We fly urgent spares to ships and offshore platforms, and helicopters cost too much for small loads. We want an uncrewed quadcopter that also has a turbojet, for fast transit and for landing in tight places.

1. Quantity: 24 aircraft a year.
2. Payload: 50 kg, in four equal containers outside the body. Our containers lock into ISO 7166 track (25.4 mm pitch).
3. Speed: Mach 0.4. Endurance: one hour in cruise.
4. It takes off, hovers and lands vertically. If the jet stops, it must still hover for two minutes at full mass and land.
5. Turns of 2 g in cruise.
6. Take-off mass: no more than 200 kg, fuelled and loaded.
7. Ready to fly, it fits a 4.0 m square deck bay and stands no more than 2.0 m high. For the van, no piece may be longer than 2.5 m.
8. We build the launch and landing cradle to suit the aircraft, so it needn't stand by itself.
9. Weather: IP66, from -30 to 40 °C.
10. Our ground chargers serve batteries of 355 V nominal. The jet burns kerosene.
11. A remote stop that no single fault can defeat. A fire at the engine must be kept from the fuel, and put out on board.
12. Deck crews must be able to change batteries, rotors and engine with hand tools.
13. Cost: about €200,000 an aircraft, and no more than €150,000 for all tooling.

The maker is a small builder of aircraft systems with its own machining, sheet-metal and assembly shops. Its suppliers cover composites, castings, forgings, mouldings, printed parts, extrusions, spinning, coatings and electronics.

**Design reasoning**

**What has to be lifted, and when**

I budget 165 kg at take-off: 50 kg of payload, 21 kg of kerosene and 94 kg of aircraft. Built in metal, the aircraft is estimated at 107 kg, so I size the drives for 178 kg, or 1,746 N. There are three load cases: hover with the jet, hover without it, and a 2 g turn in cruise.

**The jet should help in the hover**

A level body with the jet lying along it leaves the rotors to carry everything: 437 N each in every hover. Tilting pods would help in cruise, but they put a hinge and a drive at the end of every arm. I stand the whole aircraft on its tail instead. The jet's 784 N then lifts too, and each rotor needs (1,746 - 784) / 4 = 240 N. After take-off the aircraft pitches over as one piece, steered by unequal rotor thrust.

**Arms that are also wings**

A separate wing would be more to carry and to take off for the van, so the four arms have a wing section of 250 mm chord. Each has about 0.39 m² outside the body. With the arms on the diagonals, each must give 1,746 / (4 × cos 45°) = 617 N. At Mach 0.4, where dynamic pressure is 11.3 kPa, that is a lift coefficient of 0.14. At half that speed it is 0.56. Arms half as long would then need 1.1, too near the stall for so thick a section. The rotors therefore stand 2,000 mm from the axis.

Level flight also fixes the packing. The arms' quarter chord lies 680 mm above the nozzle's exit, so the batteries go in the nose, the tank just above the arms' spars and the cargo tracks level with them. The centre of mass is estimated at 10 mm or more ahead of the lift.

**Metal or carbon**

Carbon skins and blades would be lighter. They also need moulds for duct, arms and both hands of blade, which would take much of the tooling money for only 24 aircraft a year. The 200 kg limit leaves room for metal. The duct is spun from 0.6 mm 5052, the arm skins are rolled from 0.5 mm sheet, and the blades are milled from 7075. The nose is rotomoulded nylon, because the satellite navigator and stop receivers must hear through it. The tank is rotomoulded HDPE.

**Holding a two-metre arm**

A rotor's full 500 N bends the spar at the socket's mouth with 500 × 1.69 = 845 N m. A 2 g turn gives more: 1,234 N centred 0.83 m out, or 1,020 N m. The 50 × 1 mm 7075 tube alone (1,849 mm³) would see 550 MPa and yield. A bonded sleeve raises the section to 4,740 mm³ and the stress falls to 215 MPa. Further out, two solid ribs hand the skin's moment to the spar. A foam core backs the skin to 1,357 mm. There the rotor's 322 N m would load even the bare spar to only 174 MPa, so folded ribs and a stringer are enough beyond it.

The socket sits between two 7075 plates, 69 mm apart at their middles. The rotor's thrust puts 500 × 1.878 / 0.069 = 13.6 kN into each plate, through two 8 mm dowels. In the 2.5 mm lower plate that is 340 MPa of bearing pressure, so plates and sockets are reamed together to share it.

**One blade angle can't do both jobs**

In cruise the air meets the blades at 136 m/s; in the hover, even without the jet, they draw only about 24 m/s. Fixed blades set for cruise would stall in the hover. A 24 V actuator in each spinner therefore slides a crosshead by 15.5 mm, and 22 mm cranks turn eight blades through 42 degrees. At 6,000 rpm the blades twist back with 18 N m each, which is 8 × 18 / 0.022 = 6.5 kN against a 7.0 kN peak. At 4,900 rpm it is 4.4 kN against 4.5 kN rated. The screw is self-locking, so holding takes no power.

A blade of 130 g pulls an estimated 7.4 kN at 6,000 rpm. A 6 mm hardened dowel in double shear takes it at 7,400 / 56.5 = 131 MPa, or 140 with the twist, and a needle thrust bearing carries it into the hub.

**Torque and battery for a dead jet**

| Case | Thrust per rotor | Torque | Motor |
|---|---|---|---|
| Hover with jet | 240 N | 18 N m | 22 N m rated |
| Jet stopped | 437 N | 32 N m | 38 N m peak |

The second case takes 32 × 513 rad/s = 16.4 kW a rotor. Two packs of 355 V and 5 Ah hold 3.55 kWh. Two minutes take 2.2 kWh at the shafts, about 2.4 with losses, and the autopilot keeps that back. The motors are direct-drive outrunners, since a gearbox would add wear and mass. Each shaft runs in two 6005 bearings, and the lower one takes the thrust both ways.

**Fire below, fuel above**

The engine hangs in straps between two rails, inside a 0.4 mm titanium firewall with a lid. A blower sweeps this bay with 60 l/s of outside air, which leaves round the jet's own nozzle. Its silicone hose alone would leave a 63 mm hole in the firewall if it burned. It therefore ends on a steel spigot, screwed to the firewall, with a flap that a spring shuts when the air stops. A foam ring seals the intake to the engine, so the compressor can't draw bay air. The 26-litre tank lies on foam pads above the frame. Detectors in both bays release the extinguisher into both, shut the fuel valves, and stop the blower and the fuel bay's fan. If the blower ran on, it would change the engine bay's 26 l of air in 26 / 60 = 0.4 s, and sweep the extinguishing agent out.

**A stop without a processor**

There are two chains of plain contacts. Each runs through its own pole of the safety plug and two relays in series, in a stop receiver of its own with its own aerial. With one receiver for both, a single fault in it would defeat the stop. The first chain holds the plus contactors of both packs and feeds the tank's valve; the second holds their minus contactors and feeds the engine's valves. So one dead receiver, stuck relay or welded contactor can't defeat a stop. If only the first chain opens, the engine still burns the header tank's 0.18 l, which lasts about 4 s at the pump's full flow and longer at less.

**Leads, hoses and bought parts**

Batteries and high-voltage switchgear sit in the nose, away from fuel. The arms' leads run out through sealed bores in the four intake struts and cross the fuel bay in one length, to sealed connectors at its edge. Each arm has an 80 A fuse and one keyed plug for power, data and its aerial or air-data probe. Fuel pump, filter and the engine's two valves stand on one panel beside the firewall, which keeps the hoses between them short. Engine, stators, magnet rings, actuators, motor controllers, batteries and most avionics are bought.

**Processes at 24 a year**

Most pieces are laser-cut and folded, spun, turned or milled, with little tooling. Struts, rims, brackets and tracks are extrusions with cheap dies. The pod halves and spinners are injection-moulded in ASA, at 96 of each a year. That is dear tooling for the number, but thermoforming would not give their bosses and seam tongues.

**Assembly and service**

The frame is built first, without its upper plate, then engine, firewall, fuel panel, base and exhaust. Upper plate, tank, intake, nose equipment and duct follow. Finished arms push home against a shoulder and take one M10 bolt each, reached through the base. Batteries lift out upward, once the nose cone with its eight screws, their plugs and their clamp are off. A rotor unbolts without opening its motor, but its actuator's lead must first be unplugged and then drawn out through the hub. The base can't come down past the duct's floor, so the engine must come out downward through the firewall. Nozzle and collar come off first, then its hoses, leads and four strap screws are undone from below.

**Check against the brief**

- Quantity: the processes suit 24 a year.
- Payload: four ISO 7166 tracks are to take 12.5 kg each, or 245 N at 2 g; whether the thin-walled rims behind them bear that is to be worked out, and tested with overhung containers.
- Mach 0.4: missed, by estimate. The jet's 784 N / 11.3 kPa covers 0.069 m² of drag area; the blunt-tailed body alone takes about 0.385 × 0.2 = 0.077 m².
- One hour: missed, by estimate. At the pump's full 2.5 l/min the tank lasts 10 minutes, so an hour needs a sixth of that flow, and an aircraft with such thick arms has too much drag for that.
- Vertical flight: met by calculation with the jet, at 240 N of a rotor's 500 and 18 N m of the motor's rated 22. Two minutes without it, then a landing: missed. The reserve covers just two minutes, landing included, and 437 N of a rotor's 500 N leave only an eighth for steering. Above the reserve there are only about 2.4 minutes of hover with the jet, which the 2 kW generator needs 35 minutes to restore. One pack alone can't do it: 65.6 kW / 355 V = 185 A, against a 150 A fuse.
- 2 g: 215 MPa at the spar's worst section, or 280 with a rotor's full thrust across the lift, where 7075-T6 yields at about 460; the whole arm is to be tested. The lift also turns each socket between its plates with 1,234 × 1.015 = 1,250 N m; whether dowels and clamped screws hold that must be worked out before release.
- Mass: met at an estimated 178 kg, 13 kg over my own budget; the larger packs and drives below must fit in the 22 kg left.
- Size: met by the aircraft, about 3.5 m square and 1.79 m high; that leaves the cradle only 0.2 m under the nozzle. The longest piece, an arm with its rotor, is about 2.2 m.
- Cradle: it holds the aircraft by the arms; the pads' pressure on the thin skin is to be tested.
- IP66 and temperature: to be tested. At -30 °C a spinner shrinks about 0.7 mm, and its rubber cushion is squeezed 1.4 mm to follow. The packs have no heater, and lithium cells that cold can't give the hover's current, so one must be added. Pods and fuel bay are open to the air; slip rings, encoders and controllers there must each be sealed, which isn't shown.
- 355 V and kerosene: met; 96 cells × 3.7 V = 355 V, and pump and filter are made for kerosene.
- Stop: missed. Receivers, relays and contactors are doubled, but the supplies of the tank's and the engine's valves run in one lead to one engine controller, and a crush of the lead or a fault in the controller that joins both to 24 V could keep them all open. Fire: firewall, flap and extinguisher are still to be tested, and so is the blower's flow through the open flap. The liner's throat reaches 75 mm into the engine bay in 0.6 mm aluminium, and a fire could melt a way past the lid there; that length must become steel or titanium.
- Hand-tool service: met by layout for batteries. For rotors it is to be tested, since the actuator's lead passes bushes of 5 and 6.5 mm bore in crosshead and hub, which its plug must fit through or come apart for. For the engine too, since the upper strap screws lie deep in the gap beside it.
- Cost: not costed; both limits need suppliers' prices before release. Sheet metal, spinning and rotomoulding serve it; the ASA tools work against it.

Other weak spots are the small margin of the centre of mass and the pitch actuator's 2 to 3% in mid-travel, before friction. The first is to be worked out for full and empty tank, with the body's own lift; the second needs the stronger actuators of point 2. The stop brings a hazard that stays open: a chain that opens by mistake in flight takes both packs from the rotors and the fuel from the jet, and the aircraft falls. Each chain needs a vote, such as two receivers out of three, so that one faulty receiver can't open it.

**To be done next**

None of this is in the model that follows yet, and all four points hold up its release.

1. Stop: feed the tank's valve and the engine's valves over separate leads, the tank's valve directly and not through the engine controller. All six ways through each strut are taken, so a seventh has to be worked out, with the lead's route and plugs.
2. Dead jet: fit larger packs; each minute of landing takes 1.2 kWh more, about 7 kg. Work out stronger rotors, motors and pitch actuators for steering; they load the arms more.
3. Cradle: add a steel deflector to keep the exhaust off the crew, and test it.
4. Speed and endurance: ask the buyer whether a slower, shorter flight would serve, or a slimmer aircraft is to be designed.

design.py (build123d, millimetres) builds the pieces and their assembly, and ends with product, the parts list, where each made piece names the folder of its shop programs. Its other words: bodies: what moves as one, the first standing still; joins: how the copies of a body hold; joints: a tree, each at 0 in the pose drawn; stops: copies that meet at the end of a range; loops: pins that close a linkage; cables: drawn only; order: each copy with the way it comes from, and how far; show: about six seconds of the product at work; stands: false if it is held, hung or bolted down; carries: the load of its use; yearly: how many are made in a year; spec: the ratings, loads, sizes and flows of such a product; drives: what moves each axis; tools: tool points with their payload; balances: it walks, flies, swims or balances; tolerances: datums, sizes and fits that matter, by piece. Part 1 of 5:

FILE: design.py
"""Huntress: a tail-sitting aircraft with one turbojet and four electric pusher rotors of variable pitch."""

import math
from functools import cache

from build123d import *


# Heights count from the nozzle's exit. A path is a list of corners (r, z) or (r, z, bend radius).

ARMS = (45, 135, 225, 315)
AXES = (0, 90, 180, 270)
SIDES = (0, 180)
ROTOR_R = 2000
CLEAR = {3: 3.4, 4: 4.5, 5: 5.5, 6: 6.6, 8: 9, 10: 11}
PITCH = {3: 0.5, 4: 0.7, 5: 0.8, 6: 1, 8: 1.25, 10: 1.5, 12: 1.75}
CLINCH = {4: (5.4, 7.9, 2), 5: (6.4, 8.7, 2), 6: (8.7, 11, 4)}  # shank, body and height of a self-clinching nut
SINK = 2.24  # an ISO 10642 head, in diameters
SHEET, BEND_R = 1.5, 2
GLUE = 0.1

# Duct, lip and intake liner
DUCT_T, BASE_Z, DUCT_R, DUCT_HOLE_R = 0.6, 251, 350, 295
DUCT_Z = BASE_Z - DUCT_T
DUCT = [(DUCT_HOLE_R, BASE_Z), (330.6, BASE_Z, 4), (DUCT_R, 455, 4100), (DUCT_R, 911, 3400), (313.2, 1163)]
DRAIN_R, DRAIN_D, DRAINS = 320, 6, range(0, 360, 45)  # in the gutter round the base plate
LIP_T, LIP_Z, MOUTH_R = 0.8, 1185, 293
LIP = [(MOUTH_R + 1, LIP_Z), (299, LIP_Z, 2), (315.4, 1167, 6), (317.3, 1155)]
DUCT_BAND = (6, 3)  # foam, squeezed by a quarter under the lip; the duct's end has 5 of room
LINER_T, THROAT_R, BELL_MOUTH_Z = 0.6, 92, 545
FOAM_T, FOAM_GAP = 10, 7  # pads and seal, free and squeezed
SEAL_R, SEAL_Z = (64, 76), BELL_MOUTH_Z + FOAM_GAP
SHOULDER_R = 112  # the liner steps out over the upper plate and stands on it
CONE = ((SHOULDER_R, 780), (MOUTH_R, 961))
GRILLE_Z, GRILLE_R, GRILLE_TAB, GRILLE_PLAY, GRILLE_SCREW_AT = 812, 138, (14, 21), 0.15, 13
GRILLE_RINGS, GRILLE_SLOT, GRILLE_SPOKES, GRILLE_SPOKE_W = range(33, 125, 13), 10, 8, 7  # 330 cm2 open, for 1.25 kg of air a second

# Nose, centre bowl, struts and deck. They make the sealed bay that holds both batteries and all switchgear
NOSE_R, NOSE_T, NOSE_SEAM_Z, NOSE_BASE_Z, NOSE_TIP_Z, NOSE_HOLE_R = 180, 2.5, 1148, 1126, 1791, 158
BOWL_T = 1
BOWL_R = NOSE_R - BOWL_T
NOSE_GAP, NOSE_BAND_T, NOSE_BAND_GAP, NOSE_BAND_Z = 4, 3.2, 2.3, (1142, NOSE_SEAM_Z)  # room for the nylon to scatter and swell
SPIGOT_R, NOSE_BAND_R = BOWL_R - NOSE_GAP, BOWL_R - NOSE_BAND_GAP
NOSE_OGIVE = [(NOSE_R, 1257, 700), (108, 1520, 3000), (2.8, NOSE_TIP_Z, 4), (0, NOSE_TIP_Z)]
NOSE = [(0, NOSE_BASE_Z), (SPIGOT_R, NOSE_BASE_Z, 6), (SPIGOT_R, NOSE_BAND_Z[0] - 3), *[(NOSE_BAND_R, z) for z in NOSE_BAND_Z], (NOSE_R, NOSE_SEAM_Z + 4), *NOSE_OGIVE]
NOSE_SCREW_Z, NOSE_SCREWS = 1135, [22.5 + 45 * k for k in range(8)]
BOWL_Z, COUPLING_D = 905, 10
BOWL = [(COUPLING_D / 2 + 0.25, BOWL_Z), (106, BOWL_Z, 25), (BOWL_R, 975, 140), (BOWL_R, NOSE_SEAM_Z)]
STRUT_TOP, STRUT_CHORD, STRUT_T, STRUT_L = 1142, 102, 24, 112.7
STRUT_SCREW_Z, STRUT_BORE_Z, STRUT_BORE, STRUT_WALL, STRUT_SEAL_L = (1058, 1096), 1077, 20, 1.2, 9
# The six leads in a strut: place across and along it, diameter, and how far beside the longeron each runs
LANES = {"plus": (-3.8, -3.6, 7, -33), "minus": (3.8, -3.6, 7, -25), "data": (-2.9, 5.2, 5, -47), "aerial": (-6.7, 2, 3, -41), "thick": (2.9, 5.2, 5, 36), "thin": (6.7, 2, 3, 27)}
RISER_R, RISER_X = (284, 298), {7: (318, 142), 5: (314, 142), 3: (309.5, 134)}  # past rim and tank; by diameter, where a lead turns into the strut and up through the deck
DECK_Z, DECK_R, DECK_WAY_R, DECK_WAY_D, DECK_LEADS, DECK_LEAD_D = 1104, 172, 136, 28, [(122, 46), (122, -46)], 14
DECK_TOP = DECK_Z + SHEET
BRACKET_Z, BRACKET_BACK, BRACKET_WALL, BRACKET_X, BRACKET_Y, BRACKET_BOSS = 1040, 176, 1.2, (104, 164), 17, 8
BRACKET_RING, BRACKET_RING_T = (154, 176), 2

# Battery rack, on the deck. With the packs in the nose, the centre of mass lies just ahead of the arms' quarter chord
BATTERY = (88, 176, 320)
FELT, FELT_GAP, FELT_SEAT, FELT_Z, FELT_AT, FELT_FLOOR_Y = (24, 170, 5), 4.8, 4.5, 1245, 67, 76  # strips: free, beside the packs and clamped
BATTERY_X, BATTERY_Z = (BATTERY[0] + FELT_GAP) / 2, DECK_TOP + FELT_SEAT
RACK_X, RACK_Y = BATTERY_X + BATTERY[0] / 2 + FELT_GAP, BATTERY[1] / 2 + FELT_GAP
RACK_T, RACK_BEND_R, RACK_TOP, RACK_LAP, RACK_FOOT = 1.2, 1.5, 1336, 18, (112, 128)  # the feet: reach and width
RACK_FEET, RACK_CORNERS, RACK_WINDOW = [(BRACKET_X[0], s * 48) for s in (-1, 1)], [(s * 84, z) for s in (-1, 1) for z in (1125, 1320)], ((-14, 1182), (64, 104))
CLAMP_W, CLAMP_SCREWS = 44, [(BRACKET_X[0], s * 12) for s in (-1, 1)]
PACK_PLUG, PACK_PLUG_AT, PACK_PORT_H = (48, 50, 30), (-24, 1282), 24
PACK_PINS, PACK_PIN, PACK_SCREWS = [(-14, 10), (0, 10), (14, 10)], (10, 14), [(-15, -14), (15, -14)]  # minus, signals, plus

# Frame: four spar sockets and four rims between two plates, on four webs
SPAR_Z, SPAR_D, SPAR_WALL, SPAR_FIT = 660, 50, 1, 0.1  # drawn tube, 50 h9
SPAR_STOP_X, SPAR_STOP_D = 114, 42  # the shoulder in the socket that the arm is pushed against
SLEEVE_X, SLEEVE_D, SLEEVE_BORE = (SPAR_STOP_X, 640), SPAR_D - 2 * SPAR_WALL - 2 * GLUE, 44
CORE_R, SPOKE_W = 311, 88
FIRE_SEAL_GAP, FIRE_SEAL_GRIP, FIRE_SEAL_FLANGE = 2.4, 0.6, (3.8, 3)  # the rings that shut the fuel bay off from engine bay and exhaust
LOWER_T, UPPER_T, PLATE_HOLE_R = 2.5, 3, THROAT_R + LINER_T + FIRE_SEAL_GAP
SOCKET_X, SOCKET_W, SOCKET_Z = (110, 310), 58, (630, 696)
SOCKET_WINDOWS = ((134, 194), (216, 286))
SOCKET_EAR, SOCKET_EAR_D, SOCKET_WAIST = 33, 14, (3, 26, 8.5)  # the waist between an ear's two threads: middle, height, corner
SOCKET_SCREWS = [(x, s * SOCKET_EAR) for x in (122, 290) for s in (-1, 1)]
SOCKET_DOWELS, DOWEL, DOWEL_DEPTH, DOWEL_FIT = [(122, s * 20) for s in (-1, 1)], (8, 10), 8, 0.02  # they carry the arm's 13 kN into each plate
CROSS_BOLT = [(205, 0)]
LOWER_Z, UPPER_Z = SOCKET_Z[0] - LOWER_T, SOCKET_Z[1]
FRAME_TOP = UPPER_Z + UPPER_T
LINER = [(SEAL_R[0], SEAL_Z + LINER_T), (THROAT_R, SEAL_Z + LINER_T, 3), (THROAT_R, FRAME_TOP + LINER_T, 2), (SHOULDER_R, FRAME_TOP + LINER_T, 3),
         (*CONE[0], 100), (*CONE[1], 190), (MOUTH_R, LIP_Z - GLUE, 2), (298, LIP_Z - GLUE)]
LOWER_RING_R, UPPER_RING_R, PLATE_EAR, SPOKE_WINDOW, PLATE_LUG = 170, 160, (280, 84), ((262, 0), (36, 44)), (150, 192)  # the ears begin at x, and reach to y
RIM_R, RIM_ARC, RIM_WALL, RIM_CAP = (295.3, 305.3), 72, 1.2, 6
RIM_SCREW_ANGLES = (-34.5, -31, 31, 34.5)
BASE_T = 1.2
FLOOR_Z = BASE_Z + BASE_T
WEB_X, WEB_Y, WEB_EDGE, WEB_FOOT_EDGE = (172, 300), -47, 41, -18
WEB_WINDOW_X, WEB_WINDOW_W, WEB_WINDOWS = 236, 86, ((280, 380), (398, 498), (516, 610))
WEB_WING_X, WEB_WING_Z, WEB_WING_EDGE = 302.5, (552, 620), 28
WEB_FEET, ACCESS_D = [(190, -28), (282, -28)], 20
LONGERON_W, LONGERON_LEG, LONGERON_TOP, LONGERON_TONGUE = 38, 14, 1110, (20, 628)
LONGERON_R = MOUTH_R + LINER_T
DUCT_SCREW_R, DUCT_SCREWS = 301, [22.5 + 45 * k for k in range(8)]
# Cargo tracks to ISO 7166, whose fittings lock in the scallops. They lie flush in the duct's sides, level with the arms, under black covers
TRACK_W, TRACK_H, TRACK_FLOOR, TRACK_LIP, TRACK_MOUTH, TRACK_SLOT, TRACK_LEG = 28, 13, 4.5, 3.7, 11, 20.4, 2
TRACK_SPACER = (6.4, 12, 30)  # under each screw, between the legs
TRACK_TOP, TRACK_Z, TRACK_L, TRACK_PITCH, SCALLOP_D = RIM_R[1] + TRACK_SPACER[2] + TRACK_H, sum(SOCKET_Z) / 2, 126, 25.4, 20
TRACK_WINDOW, COVER_T, COVER_LEG, COVER_BARB = (29, 133, 3), 2, (2, 6.5), 0.6  # the window's ends drain the fuel bay in level flight
SCALLOPS = [(0, TRACK_PITCH * k) for k in range(-2, 3)]
TRACK_SCREWS, LONGERON_SCREWS, RIM_ACCESS_D = SCALLOPS[1::2], [(0, -11), (0, 11)], 10.5

# Engine bay
ENGINE_R = 100.5
FIREWALL_R, FIREWALL_T, LID_HOLE_R = 164.1, 0.4, THROAT_R + 1
LID_Z = LOWER_Z - FIREWALL_T
FIREWALL_Z = (176, LID_Z)
FIREWALL_SCREW_Z = (272, 600)
BLOWER_AT, BLOWER_H, BLOWER_SPIGOT, BLOWER_SCREWS = (-228, 0), 70, 22, [(0, -41), (0, 41)]
HOSE_BORE, HOSE_T, HOSE_Z, HOSE_BEND, HOSE_HOLE, CLIP = 63, 1.8, 570, 45, 63.5, (9, 0.7)
FLAP_T, FLAP_TUBE, FLAP_PIN, FLAP_ARC, FLAP_SCREW_Z = 0.8, (13, 17), 7, 28, (HOSE_Z - 41, HOSE_Z + 41)  # the tube's reach inside and outside the firewall
GENERATOR_ANGLE, GENERATOR_Z = 105, 455
RAIL_T, RAIL_Y, RAIL_SPINE, RAIL_Z, RAIL_LUG_Y = 12, 163.5, 16, 262, 125
RAIL_SCREW_Y, RAIL_HEAD_Y, RAIL_HEAD_H = (138, 155), 130, 24
STRAP_Z, STRAP_W, STRAP_T, STRAP_GAP, STRAP_KNEE = (300, 410), 24, 1.5, 1.6, 3.5
STRAP_BOLT_Y, STRAP_SCREW_Y, STRAP_EAR = 114, 135, 9
ENGINE_PORT_X, ENGINE_PORT_Z, FIRE_NOZZLE_Z, PORT_HOLE, FIRE_HOLE = 22, (355, 455), 506, 14, 20

# Exhaust collar and nozzle
COLLAR_T, COLLAR_Z = 0.4, 144
COLLAR_R = FIREWALL_R + 0.3
COLLAR = [(109.5, COLLAR_Z + COLLAR_T), (155, COLLAR_Z + COLLAR_T, 8), (COLLAR_R, 172, 20), (COLLAR_R, DUCT_Z)]
COLLAR_SCREW_Z, COLLAR_SCREWS = 184, [9 + 18 * k for k in range(20)]
RING_W, RING_H = 8, 12
NOZZLE_T = 0.4
NOZZLE_TOP = COLLAR_Z + COLLAR_T + NOZZLE_T
NOZZLE = [(89, NOZZLE_T), (93, NOZZLE_T, 2), (108, NOZZLE_TOP, 2), (126, NOZZLE_TOP)]  # the exit is turned in
NOZZLE_SCREW_R, NOZZLE_SCREWS = 119, [60 * k for k in range(6)]

# Fuel tank of 26 litres, on foam pads. In level flight -y is down: the outlet lies there, and the vent opposite
PAD, PAD_R, SIDE_PAD_Z = (36, 60, FOAM_T), 180, 752
TANK_T, TANK_Z, TANK_R = 2.5, FRAME_TOP + FOAM_GAP, (126, LONGERON_R - FOAM_GAP)
TANK_RISE = CONE[0][1] - CONE[0][0] - (FOAM_GAP + LINER_T) * math.sqrt(2)
TANK_TOP = TANK_Z + 157
TANK = [(200, TANK_Z), (TANK_R[1], TANK_Z, 15), (TANK_R[1], TANK_TOP, 15), (TANK_TOP - TANK_RISE, TANK_TOP, 15),
        (TANK_R[0], TANK_R[0] + TANK_RISE, 30), (TANK_R[0], TANK_Z, 15), (200, TANK_Z)]
TANK_FEED, TANK_FILL, TANK_VENT, TANK_HOLE = (58, -238), (20, -246), (-20, 256), 12
TANK_STUB, TANK_OUTLET_RISE, TANK_VALVE, CLUNK_AT, CLUNK_D = 4, 10, (22, 36), (-204, -106), 11
STANDPIPE_H, CONE_PAD_R = TANK_TOP - TANK_Z - 10, 175

# Panels and base plate
SERVICE_WINDOW, SERVICE_HATCH = (100, 200, 278), (116, 193, 287)  # half width, straight edge, radius
SERVICE_SCREWS = [(s * 108, y) for s in (-1, 1) for y in (208, 246)]
GASKET_T, GASKET_GAP = 1.5, 1  # foam, free and squeezed
HATCH_TOP = BASE_Z - GASKET_GAP
HATCH_Z = HATCH_TOP - BASE_T
BAY_FAN_AT, LOUVRE_SLOT, LOUVRE_PITCH = (228, 0), 8, 10.5
PANEL_Y, PANEL_W, PANEL_LIP = 168, 172, 22
PANEL_FEET = [(x, -PANEL_Y - 14) for x in (-62, 62)]
BUS, BUS_V, BUS_POST_U, BUS_POST_H = (156, 16, 5), (-57, 57), 69, 20  # plus, minus
BUS_TOP, CORE_TAP, NEAR_TAP, FAR_TAP = BUS_POST_H + BUS[2], 13, 31, 53
ARM_TAPS = [-FAR_TAP, -NEAR_TAP, NEAR_TAP, FAR_TAP]
BUS_TAPS = [-CORE_TAP, 0, CORE_TAP, *ARM_TAPS]
ARM_FUSE, ARM_FUSE_PITCH, ARM_FUSE_TAB = (20, 36), 66, (14, 1.5)
COUPLING_FILL, COUPLING_VENT = (134, -232), (-134, 232)
RADAR_WINDOW, LENS_HOLE, PLUG_HOLE, BUTTON_HOLE = 44, 14, 18, 16

# Bought units: shape, (width, length, height), ports (x, y, the face that carries it)
CAN_AXIS, PORT_D, PORT_L = 28, 9, 6
EAR_L, EAR_T, EAR_SIDE = 10, 4, 9  # units on the panels are screwed on from the front, through ears
UNITS = {
    "Fuse": ("box", (26, 70, 36), [(0, 0, "+y"), (0, 0, "-y")]),
    **dict.fromkeys(("Converter fuse", "Charger fuse"), ("box", (16, 56, 22), [(0, -14, "+z"), (0, 14, "+z")])),
    "Contactor": ("pot", (56, 80, 58), [(0, -13, "+z"), (0, 13, "+z"), (16, 0, "+z")]),
    "Converter": ("finned", (56, 120, 30), [(16, -6, "+z"), (16, 6, "+z"), (-14, -44, "+z"), (16, 52, "+z")]),
    "Charger": ("finned", (60, 120, 44), [(18, -10, "+z"), (18, 10, "+z"), (18, 44, "+z")]),
    "Backup battery": ("box", (52, 84, 30), [(-16, -28, "+z"), (-16, 28, "+z"), (-16, 0, "+z")]),
    "Safety socket": ("box", (24, 48, 26), [(0, -8, "+z"), (0, 8, "+z")]),
    "Wake switch": ("box", (24, 44, 20), [(0, -8, "+z")]),
    "Stop receiver": ("box", (36, 56, 20), [(0, -10, "+z")]),
    "Radar altimeter": ("box", (60, 84, 24), [(0, 20, "+z")]),
    "Camera": ("box", (30, 42, 30), [(0, 0, "+z")]),
    "Header tank": ("can", (52, 96, 54), [(0, 0, "+y"), (0, -26, "+z")]),
    "Fuel filter": ("can", (24, 50, 40), [(0, -12, "+z"), (0, 0, "+y")]),
    "Fuel pump": ("can", (34, 70, 45), [(0, 0, "-y"), (0, -20, "+z"), (0, 14, "+z"), (0, -3, "+z")]),
    "Fuel valve": ("box", (24, 44, 38), [(0, -12, "+z"), (0, 0, "+y"), (0, 10, "+z")]),
    "Engine controller": ("box", (56, 90, 24), [(x, y, "+z") for x in (14, -14) for y in (-32, -16, 0, 16, 32)] + [(0, y, "+z") for y in (-24, -8, 8)]),
    "Extinguisher": ("can", (50, 190, 53), [(0, 0, "+y"), (0, 70, "+z"), (0, 50, "+z"), (0, 30, "+z"), (0, 0, "-y")]),
    "Bay detector": ("box", (22, 30, 20), [(0, 0, "+z")]),
    "Navigator": ("box", (60, 66, 28), [(0, 0, "+z")]),
    "Vision computer": ("finned", (70, 84, 28), [(16, -16, "+z"), (16, 16, "+z")]),
    "Radio": ("finned", (62, 84, 22), [(16, y, "+z") for y in (-24, -8, 8, 24)]),
    "Compass": ("box", (34, 36, 14), [(0, 0, "+y")]),
}
# Where they are screwed on: (u, v, turn)
UNDER_DECK = {"Contactor": [(97, -97, 135), (-97, 97, -45)], "Converter fuse": [(-95, -95, 45)], "Charger fuse": [(95, 95, 45)]}
ON_RACK_SIDE = {"Fuse": [(40, 1205, 0)]}
ON_FUEL_PANEL = {"Header tank": [(58, 515, 0)], "Fuel filter": [(58, 305, 0)], "Fuel pump": [(58, 400, 0)], "Bay detector": [(0, 575, 0)],
                 "Fuel valve": [(ENGINE_PORT_X, z - 50, 0) for z in ENGINE_PORT_Z], "Engine controller": [(-58, 563, 0)], "Extinguisher": [(-58, 380, 0)]}
ON_PANELS = UNDER_DECK | ON_RACK_SIDE | ON_FUEL_PANEL
ON_FLIGHT_PANEL = {"Navigator": [(-36, 1262, 0)], "Radio": [(34, 1262, 0)]}
ON_STOP_PANEL = {"Vision computer": [(-36, 1248, 0)], "Backup battery": [(36, 1248, 0)], "Stop receiver": [(-28.5, 1314, 90), (28.5, 1314, -90)]}
IN_BOWL = {"Converter": [(-42, 0, 0)], "Charger": [(42, 0, 0)]}  # the intake's air cools them through the floor
ON_BASE = {"Safety socket": [(235, 75, 0)]}
ON_SENSOR_HATCH = {"Radar altimeter": [(-30, -236, 90)], "Camera": [(30, -250, 0)], "Wake switch": [(68, -230, 0)]}
ON_POD_DECK = {"Compass": [(44, 0, 0)]}

# Boards: outline, screw holes and plugs
BOARD_T, PLUG_H = 1.6, 5
FLIGHT_BOARD, FLIGHT_AT, DAMPER_H = (96, 72), (0, 1165), 10
FLIGHT_HOLES = [(x, y) for x in (-43, 43) for y in (-31, 31)]
FLIGHT_PLUGS = {f"J{k + 1}": (13 * (k % 6 - 2.5), 29 if k < 6 else -29) for k in range(12)}
STOP_BOARD, STOP_AT, STOP_POST_H = (120, 72), (0, 1160), 8
STOP_HOLES = [(x, y) for x in (-55, 55) for y in (-31, 31)]
STOP_PLUGS = {**{f"J{k + 1}": (x, 28) for k, x in enumerate((-42, -26, -9, 7, 20))},  # supplies, flight board, fire loop and fuel valves
              **{f"J{k + 6}": (11.5 * (k - 3.5), -29) for k in range(8)}}  # four for each stop chain
ENCODER_BOARD, ENCODER_HOLES, ENCODER_PLUG, ENCODER_POST_H = (68, 30), [(-29, 0), (29, 0)], (15, 0), 12

# Arm
LEADING_Z, CHORD, SKIN_T, SKIN_X = 743, 250, 0.5, (358, 1924)
NOSE_APEX, NOSE_BEND = 12, 16
HALF_FOIL = [(35.5, LEADING_Z - 85, 230), (23, LEADING_Z - 21, 75)]
TRAILING = (SKIN_T + 0.05, LEADING_Z - CHORD)
AIRFOIL = [TRAILING, *HALF_FOIL, (0, LEADING_Z + NOSE_APEX, NOSE_BEND), *[(-y, z, r) for y, z, r in HALF_FOIL[::-1]], (-TRAILING[0], TRAILING[1])]
# From the root outward the skin lies on a solid rib, a foam core, the rod's mount as a second solid rib, a long core, and sheet ribs with a stringer
ROOT_RIB_X, ROOT_RIB_T, SOLID_RIB_WALL, SOLID_RIB_CORNER = 362, 15, 2.5, 3.2
ROOT_CORE_X, CORE_X, CORE_Z, CORE_WALL, CORE_WEBS = (403, 489.8), (514.2, 1357), (520, 730), 3, (553, 583, 614, 703)
ROOT_CORE_HOLES = [(706, 34), (548, 14)]
RIB_T, RIB_X, RIB_BEND_R, RIB_TONGUE = 1.2, (1362, 1630, 1895, 1910), 1.5, (10, 5)
RIB_FLANGE_W, RIB_FLANGES = 12, ((562, 608), (616, 642), (678, 704))  # from and to, on both flanks
STRINGER_X, STRINGER_Z, STRINGER_LEG, STRINGER_BEND_R, STRINGER_PLAY = (1358, SKIN_X[1]), 556, 12, 1, 0.2
HARNESS_Z, HARNESS_D, RIB_NOSE_Z, RIB_NOSE_D = 598, 28, 712, 24
PIN_Z, PIN_D, PIN_X, PIN_TAPER, PIN_COLLAR = 569, 12, (274, 514), (8, 8), (16, 2)  # it is home in the web before the plug meets its socket
FAIRING = [(338, 44), (346, 29), (353, 19.5), (361, 12), (370, 6.5), (379, 3.2), (388, 1.7)]  # place along the arm, and width round the skin
SEAL_GRIP = 0.2
FAIRING_BORE = [(337, 39), (346, 23), (353, 14.5), (361, 8), (370, 3.2), (379, 0.7), (389, -SEAL_GRIP)]
ANTENNA_X, ANTENNA_D, ANTENNA_TOP = 502, 28, 915
MOUNT_L, MOUNT_TOP, MOUNT_WINDOW_Z = 24, CORE_Z[1], 703
JACK_D, JACK_STUD, JACK_T, JACK_H = 12, 14, 2, 9
ANTENNA_L = ANTENNA_TOP - MOUNT_TOP - JACK_T
CONNECTOR_X, CONNECTOR_EARS, CONNECTOR_T, CONNECTOR_ROOM, CONNECTOR_LEAD_IN = (280, 380), 22, 7, 2, 1.5  # the plug stays this room short of the socket's floor
CONTACTS = [(-4, 6), (-4, -6), (7, 4), (7, -4)]  # plus, minus, data, and the aerial or the probe

# Pod: shells, tip fitting and motor, about the rotor's axis
POD_T, POD_Z = 2, 451
POD = [(84.4, POD_Z), (87, 575, 4000), (83.5, 756, 430), (50, 851, 110), (18, 883, 40), (0, 883)]
POD_INLET = 4  # a slot round the arm lets the controller's cooling air in
POD_LAP, POD_PAD_Y, POD_BOSS_D, POD_SCREW_Z, POD_SCREW_R = 2.5, 76, 10.5, (500, 682), (85.2, 84.7)
FITTING_L, FITTING_W, FITTING_Z, LEG_T, LEG_Z = 44, 62, (624, 692), 6, 540
FOOT_Y, FOOT_T, FOOT_SCREW_Y = (40, 66), 8, 58
FOOT_SCREWS = [(x, s * FOOT_SCREW_Y) for x in (-13, 13) for s in (-1, 1)]
FOOT_DOWELS = [(0, -FOOT_SCREW_Y), (0, FOOT_SCREW_Y)]
TIP_BOLTS, SPAR_END = [(-11, 0), (11, 0)], 24
POD_DECK_X, POD_DECK_W, POD_DECK_T = (-22, 64), 44, 2
ESC_X, ESC_W, ESC_Z, ESC_H = (-45, 35), 48, 582, 68
ESC_SCREWS = [(x, ESC_Z + z) for x in (-13, 13) for z in (-22, 22)]
FAN, FAN_H, FAN_X, FAN_HOLES, FAN_DUCT_Z = 40, 20, 55, [(-16, -16), (16, 16)], 507
BEARING = (25, 47, 12)  # 6005
BEARING_Z, BEARING_LAND = (432, 492), (32, 42)
BEARING_SEAT, JOURNAL, BOND = 47.02, 24.99, 0.06  # H7 and h5, and play for retaining compound
WAVE, WAVES, WAVE_T, WAVE_H, WAVE_FREE, WAVE_PRESS = (39, 46.5), 4, 0.45, 1.6, 3.4, 0.3  # the spring under the upper bearing
FLANGE_R, FLANGE_Z, TUBE_R = 72, (496, 504), 27
FLANGE_WINDOW_R, FLANGE_WINDOW_W, FLANGE_WINDOW_ARC = 52, 24, 72
STATOR_D, STATOR_BORE, STATOR_Z, STATOR_TEETH, TOOTH_W, SLOT_R, WINDING_H = 126, 86, (438, 478), 24, 6.4, (47, 60), 9
CARRIER_T, CARRIER_Z, CARRIER_VENT = 2.5, (473, 480), 11  # the stator's seat is a skirt on a web
YOKE_R, YOKE_Z, MAGNET_R, MAGNET_W, POLES = (66.5, 69), (424, 480), 63.7, 10.5, 28
STATOR_KEY, STATOR_KEY_Z, STATOR_KEY_R, YOKE_SCREW_Z, YOKE_SCREWS = (3, 8), 476, 44.5, 428.5, (0, 120, 240)
BELL_Z, BELL_T, BELL_SPIGOT_H, BELL_RIM_R, BELL_VENT_R, BELL_VENT = 415, 4, 9, 63, 48, 24
SHAFT_FLANGE_R, SHAFT_FLANGE_T, SHOULDER_D, SHAFT_Z, SHAFT_BORE, SHAFT_BORE_Z = 28, 9, 30, (410, 528), 18, 421
LOCK_NUT_H, LOCK_PITCH = 7, 1.5  # KM5
SLIP_RING, SLIP_RING_Z, SLIP_RING_EAR, SLIP_PORT_ANGLE = (22, 36, 49), (512, 526), 2, 40  # bore, rings and housing
LEAD_ANGLE, LEAD_HOLE, HUB_BUSH_BORE, LEAD_Z = 90, 5, 6.5, (423.5, 518)  # the pitch actuator's lead runs through the shaft
PILOT_D, BOLT_R, BOLT_COUNT = 20, 22, 6  # rotor flange: 6 x M6 on a 44 mm circle, 20 mm spigot

# Rotor. An actuator in the spinner moves a crosshead, which turns all eight blades by their cranks, in flight:
#   as drawn, for the dash, they keep pace with Mach 0.4 at 3400 rpm;
#   40 degrees flatter, for take-off and landing, they lift 405 N at 4700 rpm, 30 N m and 14.6 kW, and 500 N at 20 kW
BLADES, PITCH_Z, BLADE_SET = 8, 394, 66
# Sections of a blade about its pitch axis, in a plane that stands BLADE_SET to the rotor's disc: radius, leading edge (y, z), trailing edge (y, z), thickness, spine.
# At 6000 rpm a blade of 130 g pulls 7.4 kN, twists with 18 N m, and bears 130 MPa at most. It has a spine where a carbon one has more plies
BLADE = [(84.5, -51, 11.5, 51, -11.5, 1.6, 18), (110, -65, 7, 46, -6, 1.7, 6.5), (135, -73, 4, 45, -2, 1.8, 3), (165, -73, 1.5, 49, 2.5, 1.7, 1.4),
         (200, -62, 0.5, 57, 8.5, 1.6, 0.4), (235, -39, 1, 65, 14, 1.4, 0), (265, -8, 3.5, 71, 17.5, 1.2, 0), (290, 28, 8.5, 76, 19.5, 1.1, 0),
         (308, 60, 15, 80, 20, 1, 0)]
BLADE_EDGE, SPINE_POWER = 0.6, 12
SHANK_D, SHANK_PLAY, SHANK_X, SHANK_FILLET = 15, 0.03, 55.5, 1.5
BLADE_PIN, BLADE_PIN_FIT, KNOCK_OUT = (6, 28), 0.02, 3  # a plain hardened dowel
KEEPER, KEEPER_IN = (8, 6), 4  # the set screw that shuts it in, and how far that goes into the crank
BUSH_D, BUSH_L, BUSH_X, THRUST_D, THRUST_T, THRUST_PLAY = 17, 10, 72.8, 28, 4, 0.05  # plain bush 15 x 17 x 10; needle bearing AXK 1528 with two washers
CRANK_ARM, CRANK_T, CRANK_BOSS_R, CRANK_END_R, CRANK_LUG, CRANK_ANGLE = 22, 12, 14, 7, (13, 19.5), -30
CRANK_PIN, CRANK_PIN_SEAT = (8, 24), 10
STROKE = 15.5
PIN_AT = (CRANK_ARM * math.cos(math.radians(CRANK_ANGLE)), PITCH_Z + CRANK_ARM * math.sin(math.radians(CRANK_ANGLE)))
PITCH_RANGE = math.degrees(math.asin((PIN_AT[1] + STROKE - PITCH_Z) / CRANK_ARM)) - CRANK_ANGLE
HUB = [(80.5, 374), (83.6, 411.5, 1100), (84.3, POD_Z - 4)]
HUB_WEB_T, HUB_MOUTH_R, HUB_PAD_Z, HUB_FLAT, HUB_CORNER = 5, 78.5, 379, 72, 8.5
HUB_BORE_R, HUB_LIP_R, HUB_LIP_Z, HUB_RELIEF = 77, 78.7, 455, (81.7, 443, 419)  # the relief: radius, from, to
HUB_WEB_Z = BELL_Z - HUB_WEB_T
CRANK_X = HUB_FLAT - THRUST_T - THRUST_PLAY - CRANK_T / 2
TRIM_R = 73  # each rotor is balanced to G6.3 by screws in these eight holes, with its blades matched in pairs
CROSSHEAD_R, GROOVE_R, GROOVE_PLAY, CROSSHEAD_RIM_R, CROSSHEAD_LIPS, CROSSHEAD_T, CROSSHEAD_HOLE = 54.5, 43.5, 0.08, 40.5, (2, 4), 8, 12
CROSSHEAD_Z = PIN_AT[1] - (CRANK_PIN[0] + GROOVE_PLAY) / 2 - CROSSHEAD_LIPS[0]
PILLAR_R, PILLAR_L, PILLAR_ANGLES, PILLAR_HOLE = 34, 40, (30, 150, 270), 8
ACTUATOR_D, ACTUATOR_Z, ACTUATOR_EAR, ACTUATOR_PORT_Z = 33, (212, 374), (11, 14), 335
ROD_D, ROD_THREAD, ROD_THREAD_L, ROD_COLLAR, ROD_GUIDE_L = 12, 8, 16, (19, 12), 8
SPINNER_T, SPINNER_Z, SPINNER_LIP, SPINNER_WELL_R, TAIL_Z = 2, 187, 4, 10, 204
SPINNER_HOLE, CUSHION_T, CUSHION_SQUEEZE = 12, 6, 1.4  # the cushion follows the spinner as it shrinks in the cold
KEY_R, KEY_D, KEY_H, KEY_PLAY = 77, 5, 3, 0.4
SPINNER_SEAT_Z = TAIL_Z + CUSHION_T - CUSHION_SQUEEZE
SPINNER = [(SPINNER_HOLE / 2, SPINNER_SEAT_Z), (SPINNER_WELL_R, SPINNER_SEAT_Z, 0.5), (SPINNER_WELL_R + 0.5, SPINNER_Z, 3), (32, SPINNER_Z, 3), (49, 212, 130), (69.5, 278, 420), HUB[0]]
INLET_R, INLET_W, INLET_ARC, INLETS = 22, 14, 66, (30, 150, 270)

UP = (Align.CENTER, Align.CENTER, Align.MIN)
DOWN = (Align.CENTER, Align.CENTER, Align.MAX)


# ---------------------------------------------------------------- drawing aids

def polar(r, angle):
    return r * math.cos(math.radians(angle)), r * math.sin(math.radians(angle))


def turned(points, angles):
    """The points, repeated about the axis."""
    return [tuple(Vector(p).rotate(Axis.Z, a))[:2] for a in angles for p in points]


def path(corners, shift=0.0):
    """Lines and arcs through the corners, moved to the left by shift."""
    points = [Vector(*c[:2]) for c in corners]
    ways = [(b - a).normalized() for a, b in zip(points, points[1:])]
    lefts = [Vector(-w.Y, w.X) for w in ways]
    edges, here = [], points[0] + lefts[0] * shift
    for k, corner in enumerate(corners[1:-1], 1):
        turn = math.atan2(ways[k - 1].cross(ways[k]).Z, ways[k - 1].dot(ways[k]))
        middle = (lefts[k - 1] + lefts[k]).normalized()
        apex = points[k] + middle * (shift / math.cos(turn / 2))
        radius = max(corner[2] - math.copysign(1, turn) * shift, 0) if len(corner) > 2 else 0
        reach = radius * math.tan(abs(turn) / 2)
        start, end = apex - ways[k - 1] * reach, apex + ways[k] * reach
        if (start - here).length > 1e-6:
            edges.append(Edge.make_line(here, start))
        if radius:
            crown = apex + middle * math.copysign(radius / math.cos(turn / 2) - radius, turn)
            edges.append(Edge.make_three_point_arc(start, crown, end))
        here = end
    return [*edges, Edge.make_line(here, points[-1] + lefts[-1] * shift)]


def region(corners, shift=0.0):
    """The face within a path."""
    edges = path(corners, shift)
    first, last = edges[0] @ 0, edges[-1] @ 1
    return Face(Wire(edges if (first - last).length < 1e-6 else [*edges, Edge.make_line(last, first)]))


def wall(corners, thickness, shift=0.0):
    """The section of a sheet that lies left of a path, or right of it if the thickness is negative."""
    one, other = path(corners, shift), path(corners, shift + thickness)
    return Face(Wire([*one, Edge.make_line(one[-1] @ 1, other[-1] @ 1), *other, Edge.make_line(other[0] @ 0, one[0] @ 0)]))


def ring(r0, r1, z0, z1, mode=Mode.ADD):
    revolve(Plane.XZ * region([(r0, z0), (r1, z0), (r1, z1), (r0, z1)]), Axis.Z, mode=mode)


def holes(points, d, depth=None, face=Plane.XY):
    """Holes from a face inward; without a depth they go through everything."""
    with Locations(face), Locations(*points):
        Cylinder(d / 2, depth or 4000, align=DOWN if depth else Align.CENTER, mode=Mode.SUBTRACT)


def tapped(points, size, depth, face=Plane.XY):
    """Blind threads, drilled three pitches deeper."""
    holes(points, size, depth, face)
    holes(points, size - PITCH[size], depth + 3 * PITCH[size], face)


def radial(r, angle, z):
    """A face on a round wall, looking outward, with its y upward."""
    return Plane((*polar(r, angle), z), x_dir=(*polar(1, angle + 90), 0), z_dir=(*polar(1, angle), 0))


def under(z):
    """A face looking down, with its x kept."""
    return Plane((0, 0, z), x_dir=(1, 0, 0), z_dir=(0, 0, -1))


def wall_holes(r, angles, z, d, depth=12):
    with Locations(*[radial(r, a, z) for a in angles]):
        Cylinder(d / 2, depth, mode=Mode.SUBTRACT)


def countersinks(faces, size, depth):
    """Seats for ISO 10642 heads."""
    head = SINK * size + 0.1
    for face in faces:
        holes([(0, 0)], CLEAR[size], depth, face)
        with Locations(face):
            Cone(0, head / 2, head / 2, align=DOWN, mode=Mode.SUBTRACT)
            Cylinder(head / 2, 2, align=UP, mode=Mode.SUBTRACT)


def unit_screws(name):
    shape, (width, length, _), _ = UNITS[name]
    if name in ON_PANELS and shape != "pot":
        side, reach = min(EAR_SIDE, width / 2 - 3), (length + EAR_L) / 2
        return [(-side, -reach), (side, reach)]
    return [(0, s * (length / 2 - 6)) for s in (-1, 1)]


def screws_of(layout):
    """Where the screws of a set of bought units pass through their plate."""
    return [tuple((Pos(u, v) * Rot(0, 0, turn) * Pos(*p)).position)[:2] for name, spots in layout.items() for u, v, turn in spots for p in unit_screws(name)]


def shifted(points, by):
    return [(x + by[0], y + by[1]) for x, y in points]


def cells(section, thickness, seats, webs=(), corner=0.0):
    """The hollows of a section that leave a wall all round, a ring round each seat (y, diameter), and straight webs."""
    with BuildSketch() as room:
        add(offset(section, -thickness - corner, kind=Kind.INTERSECTION, mode=Mode.PRIVATE))
        for y, d in seats:
            with Locations((0, y)):
                Circle(d / 2 + thickness + corner, mode=Mode.SUBTRACT)
        for y in webs:
            with Locations((0, y)):
                Rectangle(CHORD, thickness + 2 * corner, mode=Mode.SUBTRACT)
    return [Face(face.outer_wire().offset_2d(corner)) if corner else face for face in room.faces() if face.area > 4]


def louvre(middle, r):
    """Slots that no finger passes, within a circle."""
    rows = round(2 * r / LOUVRE_PITCH - 0.3)
    with BuildSketch(mode=Mode.PRIVATE) as slots:
        for y in [LOUVRE_PITCH * (k - (rows - 1) / 2) for k in range(rows)]:
            with Locations(Vector(middle) + (0, y)):
                SlotOverall(2 * round(math.sqrt(r ** 2 - y ** 2)), LOUVRE_SLOT)
    return slots.sketch


def foil(grow, x):
    """The arm's section at x, grown all round, with a round trailing edge."""
    edges = path(AIRFOIL, -grow)
    tail = Edge.make_three_point_arc(edges[-1] @ 1, (0, TRAILING[1] - grow - TRAILING[0]), edges[0] @ 0)
    return Plane.YZ.offset(x) * Face(Wire([*edges, tail]))


# ---------------------------------------------------------------- duct and centre body

ROOT_SEALS = {"Spar seal": (SPAR_Z, SPAR_D), "Plug seal": (HARNESS_Z, HARNESS_D), "Pin seal": (PIN_Z, PIN_D)}
ROOT_SEAL_T, ROOT_SEAL_GRIP = 2, 0.6
DUCT_HOLES = [(z, d + 2 * ROOT_SEAL_T) for z, d in ROOT_SEALS.values()]
TRACK_FACES = [radial(DUCT_R + DUCT_T, a, TRACK_Z) for a in AXES]


def track_window():
    return RectangleRounded(*TRACK_WINDOW, mode=Mode.PRIVATE)


def make_duct():
    window = track_window()
    with BuildPart() as duct:
        revolve(Plane.XZ * wall(DUCT, -DUCT_T), Axis.Z)
        for z, d in DUCT_HOLES:
            wall_holes(DUCT_R, ARMS, z, d)
        holes([polar(DUCT_SCREW_R, a) for a in DUCT_SCREWS], CLEAR[4], 4, Plane.XY.offset(BASE_Z + 1))
        holes([polar(DRAIN_R, a) for a in DRAINS], DRAIN_D, 4, Plane.XY.offset(BASE_Z + 1))
        for face in TRACK_FACES:
            extrude(face * window, 3, both=True, mode=Mode.SUBTRACT)
    return duct.part


def make_intake_lip():
    with BuildPart() as lip:
        revolve(Plane.XZ * wall(LIP, LIP_T), Axis.Z)
    return lip.part


def make_duct_band():
    """Centres the duct's free end in the lip, and seals it."""
    rim, (width, thickness) = path(DUCT, -DUCT_T)[-1], DUCT_BAND
    with BuildPart() as band:
        revolve(Plane.XZ * wall([tuple(rim @ 1 - (rim % 1) * back)[:2] for back in (width + 0.5, 0.5)], -thickness), Axis.Z)
    return band.part


STRUT_HOLES = [*[(z, CLEAR[5]) for z in STRUT_SCREW_Z], (STRUT_BORE_Z, STRUT_BORE)]
GRILLE_KNEE = CONE[0][0] + GRILLE_Z - CONE[0][1] - GRILLE_PLAY * math.sqrt(2)
# The undersides of the grille's tabs, at their screws
GRILLE_SEATS = [Plane(Rot(0, 0, a) * Pos(GRILLE_KNEE, 0, GRILLE_Z) * Rot(0, 135, 0) * Pos(-GRILLE_SCREW_AT, 0, 0)) for a in AXES]


def make_liner():
    """Its shoulder is bedded on the upper plate, which takes the ram load of the dash, 2.9 kN, and the side load of the nose."""
    with BuildPart() as liner:
        revolve(Plane.XZ * wall(LINER, -LINER_T), Axis.Z)
        for z, d in STRUT_HOLES:
            wall_holes(MOUTH_R, AXES, z, d)
        for seat in GRILLE_SEATS:
            holes([(0, 0)], CLEAR[4], 4, seat.offset(2))
    return liner.part


def make_intake_seal():
    """Closes the liner on the engine's bell mouth, so that the compressor draws nothing from the engine bay."""
    with BuildPart() as seal:
        ring(*SEAL_R, 0, FOAM_T)
    return seal.part


def make_grille():
    """Keeps stones and litter out of the engine; four tabs lie on the liner's cone."""
    width, length = GRILLE_TAB
    run, rise = polar(length, 45)
    with BuildPart() as grille:
        with BuildSketch(Plane.XY.offset(GRILLE_Z)):
            Circle(GRILLE_R)
            for r in GRILLE_RINGS:
                web = math.degrees(math.asin((GRILLE_SLOT + GRILLE_SPOKE_W) / 2 / r))
                slot = SlotArc(Edge.make_circle(r, start_angle=web, end_angle=360 / GRILLE_SPOKES - web), GRILLE_SLOT, mode=Mode.PRIVATE)
                with PolarLocations(0, GRILLE_SPOKES):
                    add(slot, mode=Mode.SUBTRACT)
        extrude(amount=SHEET)
        tab = wall([(GRILLE_R - 3, GRILLE_Z), (GRILLE_KNEE, GRILLE_Z, BEND_R + SHEET), (GRILLE_KNEE + run, GRILLE_Z + rise)], SHEET)
        for angle, seat in zip(AXES, GRILLE_SEATS):
            extrude(Rot(0, 0, angle) * (Plane.XZ * tab), width / 2, both=True)
            holes([(0, 0)], CLINCH[4][0], SHEET, seat)
    return grille.part


def make_nose_cone():
    """The radome: the lid of the battery and avionics bay. It floats on its foam band, and the tips of eight screws are radial pins in its spigot."""
    with BuildPart() as nose:
        revolve(Plane.XZ * region(NOSE), Axis.Z)
        revolve(Plane.XZ * region(NOSE, NOSE_T), Axis.Z, mode=Mode.SUBTRACT)
        with Locations((0, 0, NOSE_TIP_Z - NOSE_T + 0.2)):
            Cone(3.3, 1.8, 3.8, align=DOWN)
        holes([(0, 0)], 2 * NOSE_HOLE_R, 2 * NOSE_T, Plane.XY.offset(NOSE_BASE_Z + 1.5 * NOSE_T))
        wall_holes(SPIGOT_R, NOSE_SCREWS, NOSE_SCREW_Z, CLEAR[4], 9)
    return nose.part


def make_centre_bowl():
    with BuildPart() as bowl:
        revolve(Plane.XZ * wall(BOWL, -BOWL_T), Axis.Z)
        for z, d in STRUT_HOLES:
            wall_holes(BOWL_R, AXES, z, d)
        wall_holes(BOWL_R, NOSE_SCREWS, NOSE_SCREW_Z, CLINCH[4][0])
        holes(screws_of(IN_BOWL), CLEAR[4])
    return bowl.part


def strut_section():
    """A hollow streamline profile with two screw ports and a cable way."""
    tail = STRUT_TOP - STRUT_CHORD
    side = [(STRUT_T / 2, STRUT_BORE_Z - 12, 40), (STRUT_T / 2, STRUT_TOP, STRUT_T / 2 - 0.5)]
    skin = region([(1.5, tail), *side, *[(-y, z, r) for y, z, r in side[::-1]], (-1.5, tail)])
    hollows = cells(skin, STRUT_WALL, [(STRUT_BORE_Z, STRUT_BORE), *[(z, 8) for z in STRUT_SCREW_Z]], STRUT_SCREW_Z, 1)
    with BuildSketch() as section:
        add(skin)
        add(hollows, mode=Mode.SUBTRACT)
        for z, d in [(STRUT_BORE_Z, STRUT_BORE), *[(z, 5 - PITCH[5]) for z in STRUT_SCREW_Z]]:
            with Locations((0, z)):
                Circle(d / 2, mode=Mode.SUBTRACT)
    return section.sketch.face()


def make_strut():
    with BuildPart() as strut:
        extrude(Plane.YZ * strut_section(), STRUT_L, dir=(1, 0, 0))
        for end in (Plane.YZ.offset(STRUT_L), Plane((0, 0, 0), x_dir=(0, -1, 0), z_dir=(-1, 0, 0))):
            holes([(0, z) for z in STRUT_SCREW_Z], 5, 14, end)
    return strut.part


BRACKET_PORTS = [[(x, s * BRACKET_Y) for s in (-1, 1)] for x in BRACKET_X]  # under the rack's foot, and by the bowl's wall
POWER_FACE = under(DECK_Z)
BUS_POSTS = [(s * BUS_POST_U, v) for v in BUS_V for s in (-1, 1)]
FUSED_TAPS = [(u, BUS_V[0]) for u in ARM_TAPS]
FUSE_POSTS = shifted(FUSED_TAPS, (0, ARM_FUSE_PITCH))

def bracket_section():
    """A channel whose back fits the bowl, with two screw ports in each cheek."""
    with BuildSketch() as section:
        with Locations((BRACKET_X[0], 0)):
            Rectangle(BOWL_R, 2 * BRACKET_Y + BRACKET_WALL, align=(Align.MIN, Align.CENTER))
        Circle(BOWL_R, mode=Mode.INTERSECT)
        RectangleRounded(2 * BRACKET_BACK, 2 * BRACKET_Y - BRACKET_WALL, 3, mode=Mode.SUBTRACT)
        with Locations(*sum(BRACKET_PORTS, [])):
            Circle(BRACKET_BOSS / 2)
            Circle((4 - PITCH[4]) / 2, mode=Mode.SUBTRACT)
    return section.sketch.face()


def make_deck_bracket():
    """Carries a wall of the rack out to a strut. Deck and bracket ring take the strut's moment, so that the bowl's thin wall doesn't."""
    section = bracket_section()
    with BuildPart() as bracket:
        extrude(Plane.XY.offset(BRACKET_Z) * section, DECK_Z - BRACKET_Z, dir=(0, 0, 1))
        holes(sum(BRACKET_PORTS, []), 4, 11, Plane.XY.offset(DECK_Z))
        holes(BRACKET_PORTS[1], 4, 11, under(BRACKET_Z))
        for z, d in STRUT_HOLES:
            wall_holes(BOWL_R, [0], z, d, 10)
    return bracket.part


def make_bracket_ring():
    with BuildPart() as hoop:
        ring(*BRACKET_RING, 0, BRACKET_RING_T)
        holes(turned(BRACKET_PORTS[1], AXES), CLEAR[4])
    return hoop.part


def make_avionics_deck():
    """The rack stands on it; contactors, busbars and the branches' fuses hang under it."""
    with BuildPart() as deck:
        with Locations((0, 0, DECK_Z)):
            Cylinder(DECK_R, SHEET, align=UP)
        holes([polar(DECK_WAY_R, a) for a in AXES], DECK_WAY_D)
        holes(turned(DECK_LEADS, SIDES), DECK_LEAD_D)
        holes(turned(sum(BRACKET_PORTS, []), AXES), CLEAR[4])
        holes(turned(RACK_FEET, AXES), CLINCH[4][0])
        holes(screws_of(UNDER_DECK), CLINCH[4][0], face=POWER_FACE)
        holes(BUS_POSTS + FUSE_POSTS, CLEAR[5], face=POWER_FACE)
    return deck.part


RACK_START, RACK_OUTER = DECK_TOP + 5, RACK_BEND_R + RACK_T
RACK_FACE, SIDE_FACE = radial(RACK_Y + RACK_T, 0, 0), radial(RACK_X + RACK_T, 0, 0)
CLAMP_Z = BATTERY_Z + BATTERY[2] + FELT_SEAT


def rack_foot(r):
    """The foot of a wall whose inner face stands r from the axis."""
    extrude(Plane.XZ * wall([(r, RACK_START), (r, DECK_TOP, RACK_OUTER), (RACK_FOOT[0], DECK_TOP)], RACK_T), RACK_FOOT[1] / 2, both=True)
    holes(BRACKET_PORTS[0] + RACK_FEET, CLEAR[4], RACK_T, Plane.XY.offset(DECK_TOP + RACK_T))


def rack_panel(layout, more):
    """An end wall of the rack, which laps round both sides; more: the holes for its board, as (points, diameter)."""
    r, half = RACK_Y + RACK_T, RACK_X + 2 * RACK_T
    with BuildPart() as sheet:
        channel = wall([(r - RACK_LAP, -half), (r, -half, RACK_OUTER), (r, half, RACK_OUTER), (r - RACK_LAP, half)], RACK_T)
        extrude(Plane.XY.offset(RACK_START) * channel, RACK_TOP - RACK_START, dir=(0, 0, 1))
        rack_foot(RACK_Y)
        holes([(u, z) for u, z in RACK_CORNERS if u > 0], CLEAR[4], face=Plane.XZ)
        for points, d in [(screws_of(layout), CLEAR[4]), more]:
            holes(points, d, RACK_T, RACK_FACE)
    return sheet.part


def make_flight_panel():
    return rack_panel(ON_FLIGHT_PANEL, (shifted(FLIGHT_HOLES, FLIGHT_AT), CLEAR[3]))


def make_stop_panel():
    return rack_panel(ON_STOP_PANEL, (shifted(STOP_HOLES, STOP_AT), 4.2))


def make_rack_side():
    """Has a window for its battery's plug, a seat for the fuse, and a lug for the clamp."""
    with BuildPart() as side:
        with BuildSketch(SIDE_FACE):
            with Locations((0, RACK_START)):
                Rectangle(2 * (RACK_Y - RACK_BEND_R - 0.3), RACK_TOP - 5 - RACK_START, align=(Align.CENTER, Align.MIN))
            for middle, size in (RACK_WINDOW, (PACK_PLUG_AT, (PACK_PLUG[0] + 6, PACK_PLUG[1] + 6))):
                with Locations(middle):
                    RectangleRounded(*size, 6, mode=Mode.SUBTRACT)
        extrude(amount=-RACK_T)
        rack_foot(RACK_X)
        extrude(Plane.XZ * wall([(RACK_FOOT[0], RACK_TOP), (RACK_X, RACK_TOP, RACK_OUTER), (RACK_X, RACK_TOP - 5)], RACK_T), CLAMP_W / 2, both=True)
        holes(CLAMP_SCREWS, CLINCH[4][0], RACK_T, Plane.XY.offset(RACK_TOP))
        holes(RACK_CORNERS + screws_of(ON_RACK_SIDE), CLINCH[4][0], RACK_T, SIDE_FACE)
    return side.part


def make_battery_clamp():
    """Bridges both packs. Its feet are screwed down solid on the rack, which squeezes the felt over and under the packs by a tenth."""
    half = [(RACK_FOOT[0], RACK_TOP), (RACK_X, RACK_TOP, RACK_OUTER), (RACK_X, CLAMP_Z, RACK_BEND_R)]
    with BuildPart() as clamp:
        extrude(Plane.XZ * wall([*half, *[(-c[0], *c[1:]) for c in half[::-1]]], -RACK_T), CLAMP_W / 2, both=True)
        holes(turned(CLAMP_SCREWS, SIDES), CLEAR[4])
    return clamp.part


def make_battery_pad():
    with BuildPart() as pad:
        with BuildSketch():
            RectangleRounded(*FELT[:2], 4)
        extrude(amount=FELT[2])
    return pad.part


# ---------------------------------------------------------------- frame

SPAR_X = (SPAR_STOP_X, ROTOR_R + SPAR_END)
SPAR_HOLES = [(CROSS_BOLT, 10.5), (shifted(TIP_BOLTS, (ROTOR_R, 0)), 6.2)]


def make_spar_socket():
    """Lies along x about the spar's axis; its side walls are the shear webs between the two plates. With the spar against its shoulder, the bolt's holes are in line."""
    (x0, x1), z0, z1 = SOCKET_X, SOCKET_Z[0] - SPAR_Z, SOCKET_Z[1] - SPAR_Z
    with BuildPart() as socket:
        extrude(Plane.XY.offset(z0) * socket_plan(), z1 - z0, dir=(0, 0, 1))
        extrude(Plane.YZ * socket_waists(), x1, dir=(1, 0, 0), mode=Mode.SUBTRACT)
        holes([(0, 0)], SPAR_D + SPAR_FIT, x1 - SPAR_STOP_X, Plane.YZ.offset(x1))
        holes([(0, 0)], SPAR_STOP_D, face=Plane.YZ)
        with Locations(Plane.YZ.offset(x1)):
            Cone(SPAR_D / 2, SPAR_D / 2 + 1, 1, align=DOWN, mode=Mode.SUBTRACT)
        for face in (Plane.XY.offset(z1), under(z0)):
            tapped(SOCKET_SCREWS, 6, 15, face)
            holes(SOCKET_DOWELS, DOWEL[0], DOWEL_DEPTH, face)
            holes(SOCKET_DOWELS, DOWEL[0] - 0.2, DOWEL_DEPTH + 0.5, face)
        holes(CROSS_BOLT, 10, z1, Plane.XY.offset(z1))
        holes(*SPAR_HOLES[0], -z0, under(z0))
    return socket.part


def socket_waists():
    middle, height, corner = SOCKET_WAIST
    with BuildSketch(mode=Mode.PRIVATE) as waists:
        with Locations(*[(s * SOCKET_W, middle) for s in (-1, 1)]):
            RectangleRounded(SOCKET_W - 1, height, corner)
    return waists.sketch


def socket_plan():
    (x0, x1), half, ear = SOCKET_X, SOCKET_W / 2, SOCKET_EAR + SOCKET_EAR_D / 2
    (inner, _), (outer, _) = SOCKET_SCREWS[0], SOCKET_SCREWS[-1]
    side = [(x0, ear, 4), (inner + 9, ear, 6), (inner + 22, half, 12), (outer - 22, half, 12), (outer - 9, ear, 6), (outer + 9, ear, 6), (x1, half, 3)]
    with BuildSketch() as plan:
        add(region([(x0, 0), *[(x, -y, r) for x, y, r in side], *side[::-1], (x0, 0)]))
        for a, b in SOCKET_WINDOWS:
            with Locations(((a + b) / 2, 0)):
                RectangleRounded(b - a, SPAR_D + 1, 8.5, mode=Mode.SUBTRACT)
    return plan.sketch.face()


def frame_wheel(ring_r):
    """The outline that both frame plates share: a ring, and four spokes with ears for the rims."""
    (x, y), half = PLATE_EAR, SPOKE_W / 2
    side = [(0, half), (x - 30, half, 30), (x, y - 20, 20), (x, y, 6), (CORE_R, y)]
    with BuildSketch() as wheel:
        with PolarLocations(0, len(ARMS), ARMS[0]):
            add(region([*[(c[0], -c[1], *c[2:]) for c in side], *side[::-1]]))
        Circle(ring_r)
        Circle(CORE_R, mode=Mode.INTERSECT)
        fillet([v for v in wheel.vertices() if abs(math.hypot(v.X, v.Y) - ring_r) < 0.01], 15)
        Circle(PLATE_HOLE_R, mode=Mode.SUBTRACT)
        with PolarLocations(0, len(ARMS), ARMS[0]), Locations(SPOKE_WINDOW[0]):
            RectangleRounded(*SPOKE_WINDOW[1], 10, mode=Mode.SUBTRACT)
    return wheel.sketch


RAIL_SCREWS = turned([(0, y) for y in RAIL_SCREW_Y], SIDES)
PLATE_DOWELS = turned(SOCKET_DOWELS, ARMS)
RIM_SCREWS = [polar(sum(RIM_R) / 2, a) for a in RIM_SCREW_ANGLES]


def make_lower_plate():
    with BuildPart() as plate:
        extrude(frame_wheel(LOWER_RING_R), LOWER_T)
        with BuildSketch():
            with Locations((0, -PLATE_LUG[1])):
                RectangleRounded(PLATE_LUG[0], PLATE_LUG[1] - PLATE_HOLE_R - 10, 8, align=(Align.CENTER, Align.MIN))
        extrude(amount=LOWER_T)
        holes(PLATE_DOWELS, DOWEL[0] + DOWEL_FIT)
        holes(turned(SOCKET_SCREWS, ARMS) + RAIL_SCREWS, CLEAR[6])
        holes(turned(CROSS_BOLT, ARMS), CLEAR[10])
        holes(PANEL_FEET, CLEAR[5])
        holes(turned(RIM_SCREWS, AXES), CLEAR[4])
    return plate.part


def make_upper_plate():
    with BuildPart() as plate:
        extrude(frame_wheel(UPPER_RING_R), UPPER_T)
        holes(PLATE_DOWELS, DOWEL[0] + DOWEL_FIT)
        holes(turned(SOCKET_SCREWS, ARMS), CLEAR[6])
        holes(turned(CROSS_BOLT, ARMS), CLEAR[10])
        holes(turned(RIM_SCREWS, AXES), CLEAR[4])
    return plate.part


def rim_section():
    (r0, r1), (z0, z1) = RIM_R, SOCKET_Z
    with BuildSketch() as section:
        Rectangle(r1 - r0, z1 - z0)
        RectangleRounded(r1 - r0 - 2 * RIM_WALL, z1 - z0 - 2 * RIM_CAP, 1, mode=Mode.SUBTRACT)
    return section.sketch.face()


def make_frame_rim():
    """A curved box from one socket to the next. In its middle it carries a longeron inside and a cargo track outside."""
    section, (r0, r1) = rim_section(), RIM_R
    with BuildPart() as rim:
        revolve(Rot(0, 0, -RIM_ARC / 2) * (Plane.XZ * Pos((r0 + r1) / 2, TRACK_Z) * section), Axis.Z, RIM_ARC)
        for face in (Plane.XY.offset(SOCKET_Z[1]), under(SOCKET_Z[0])):
            holes(RIM_SCREWS, 4, RIM_CAP + 1, face)
        holes(TRACK_SCREWS, CLEAR[6], face=radial(r1, 0, TRACK_Z))
        holes(LONGERON_SCREWS, CLEAR[5], face=radial(r1, 0, TRACK_Z))
        holes(LONGERON_SCREWS, RIM_ACCESS_D, 3, radial(r1, 0, TRACK_Z))
    return rim.part
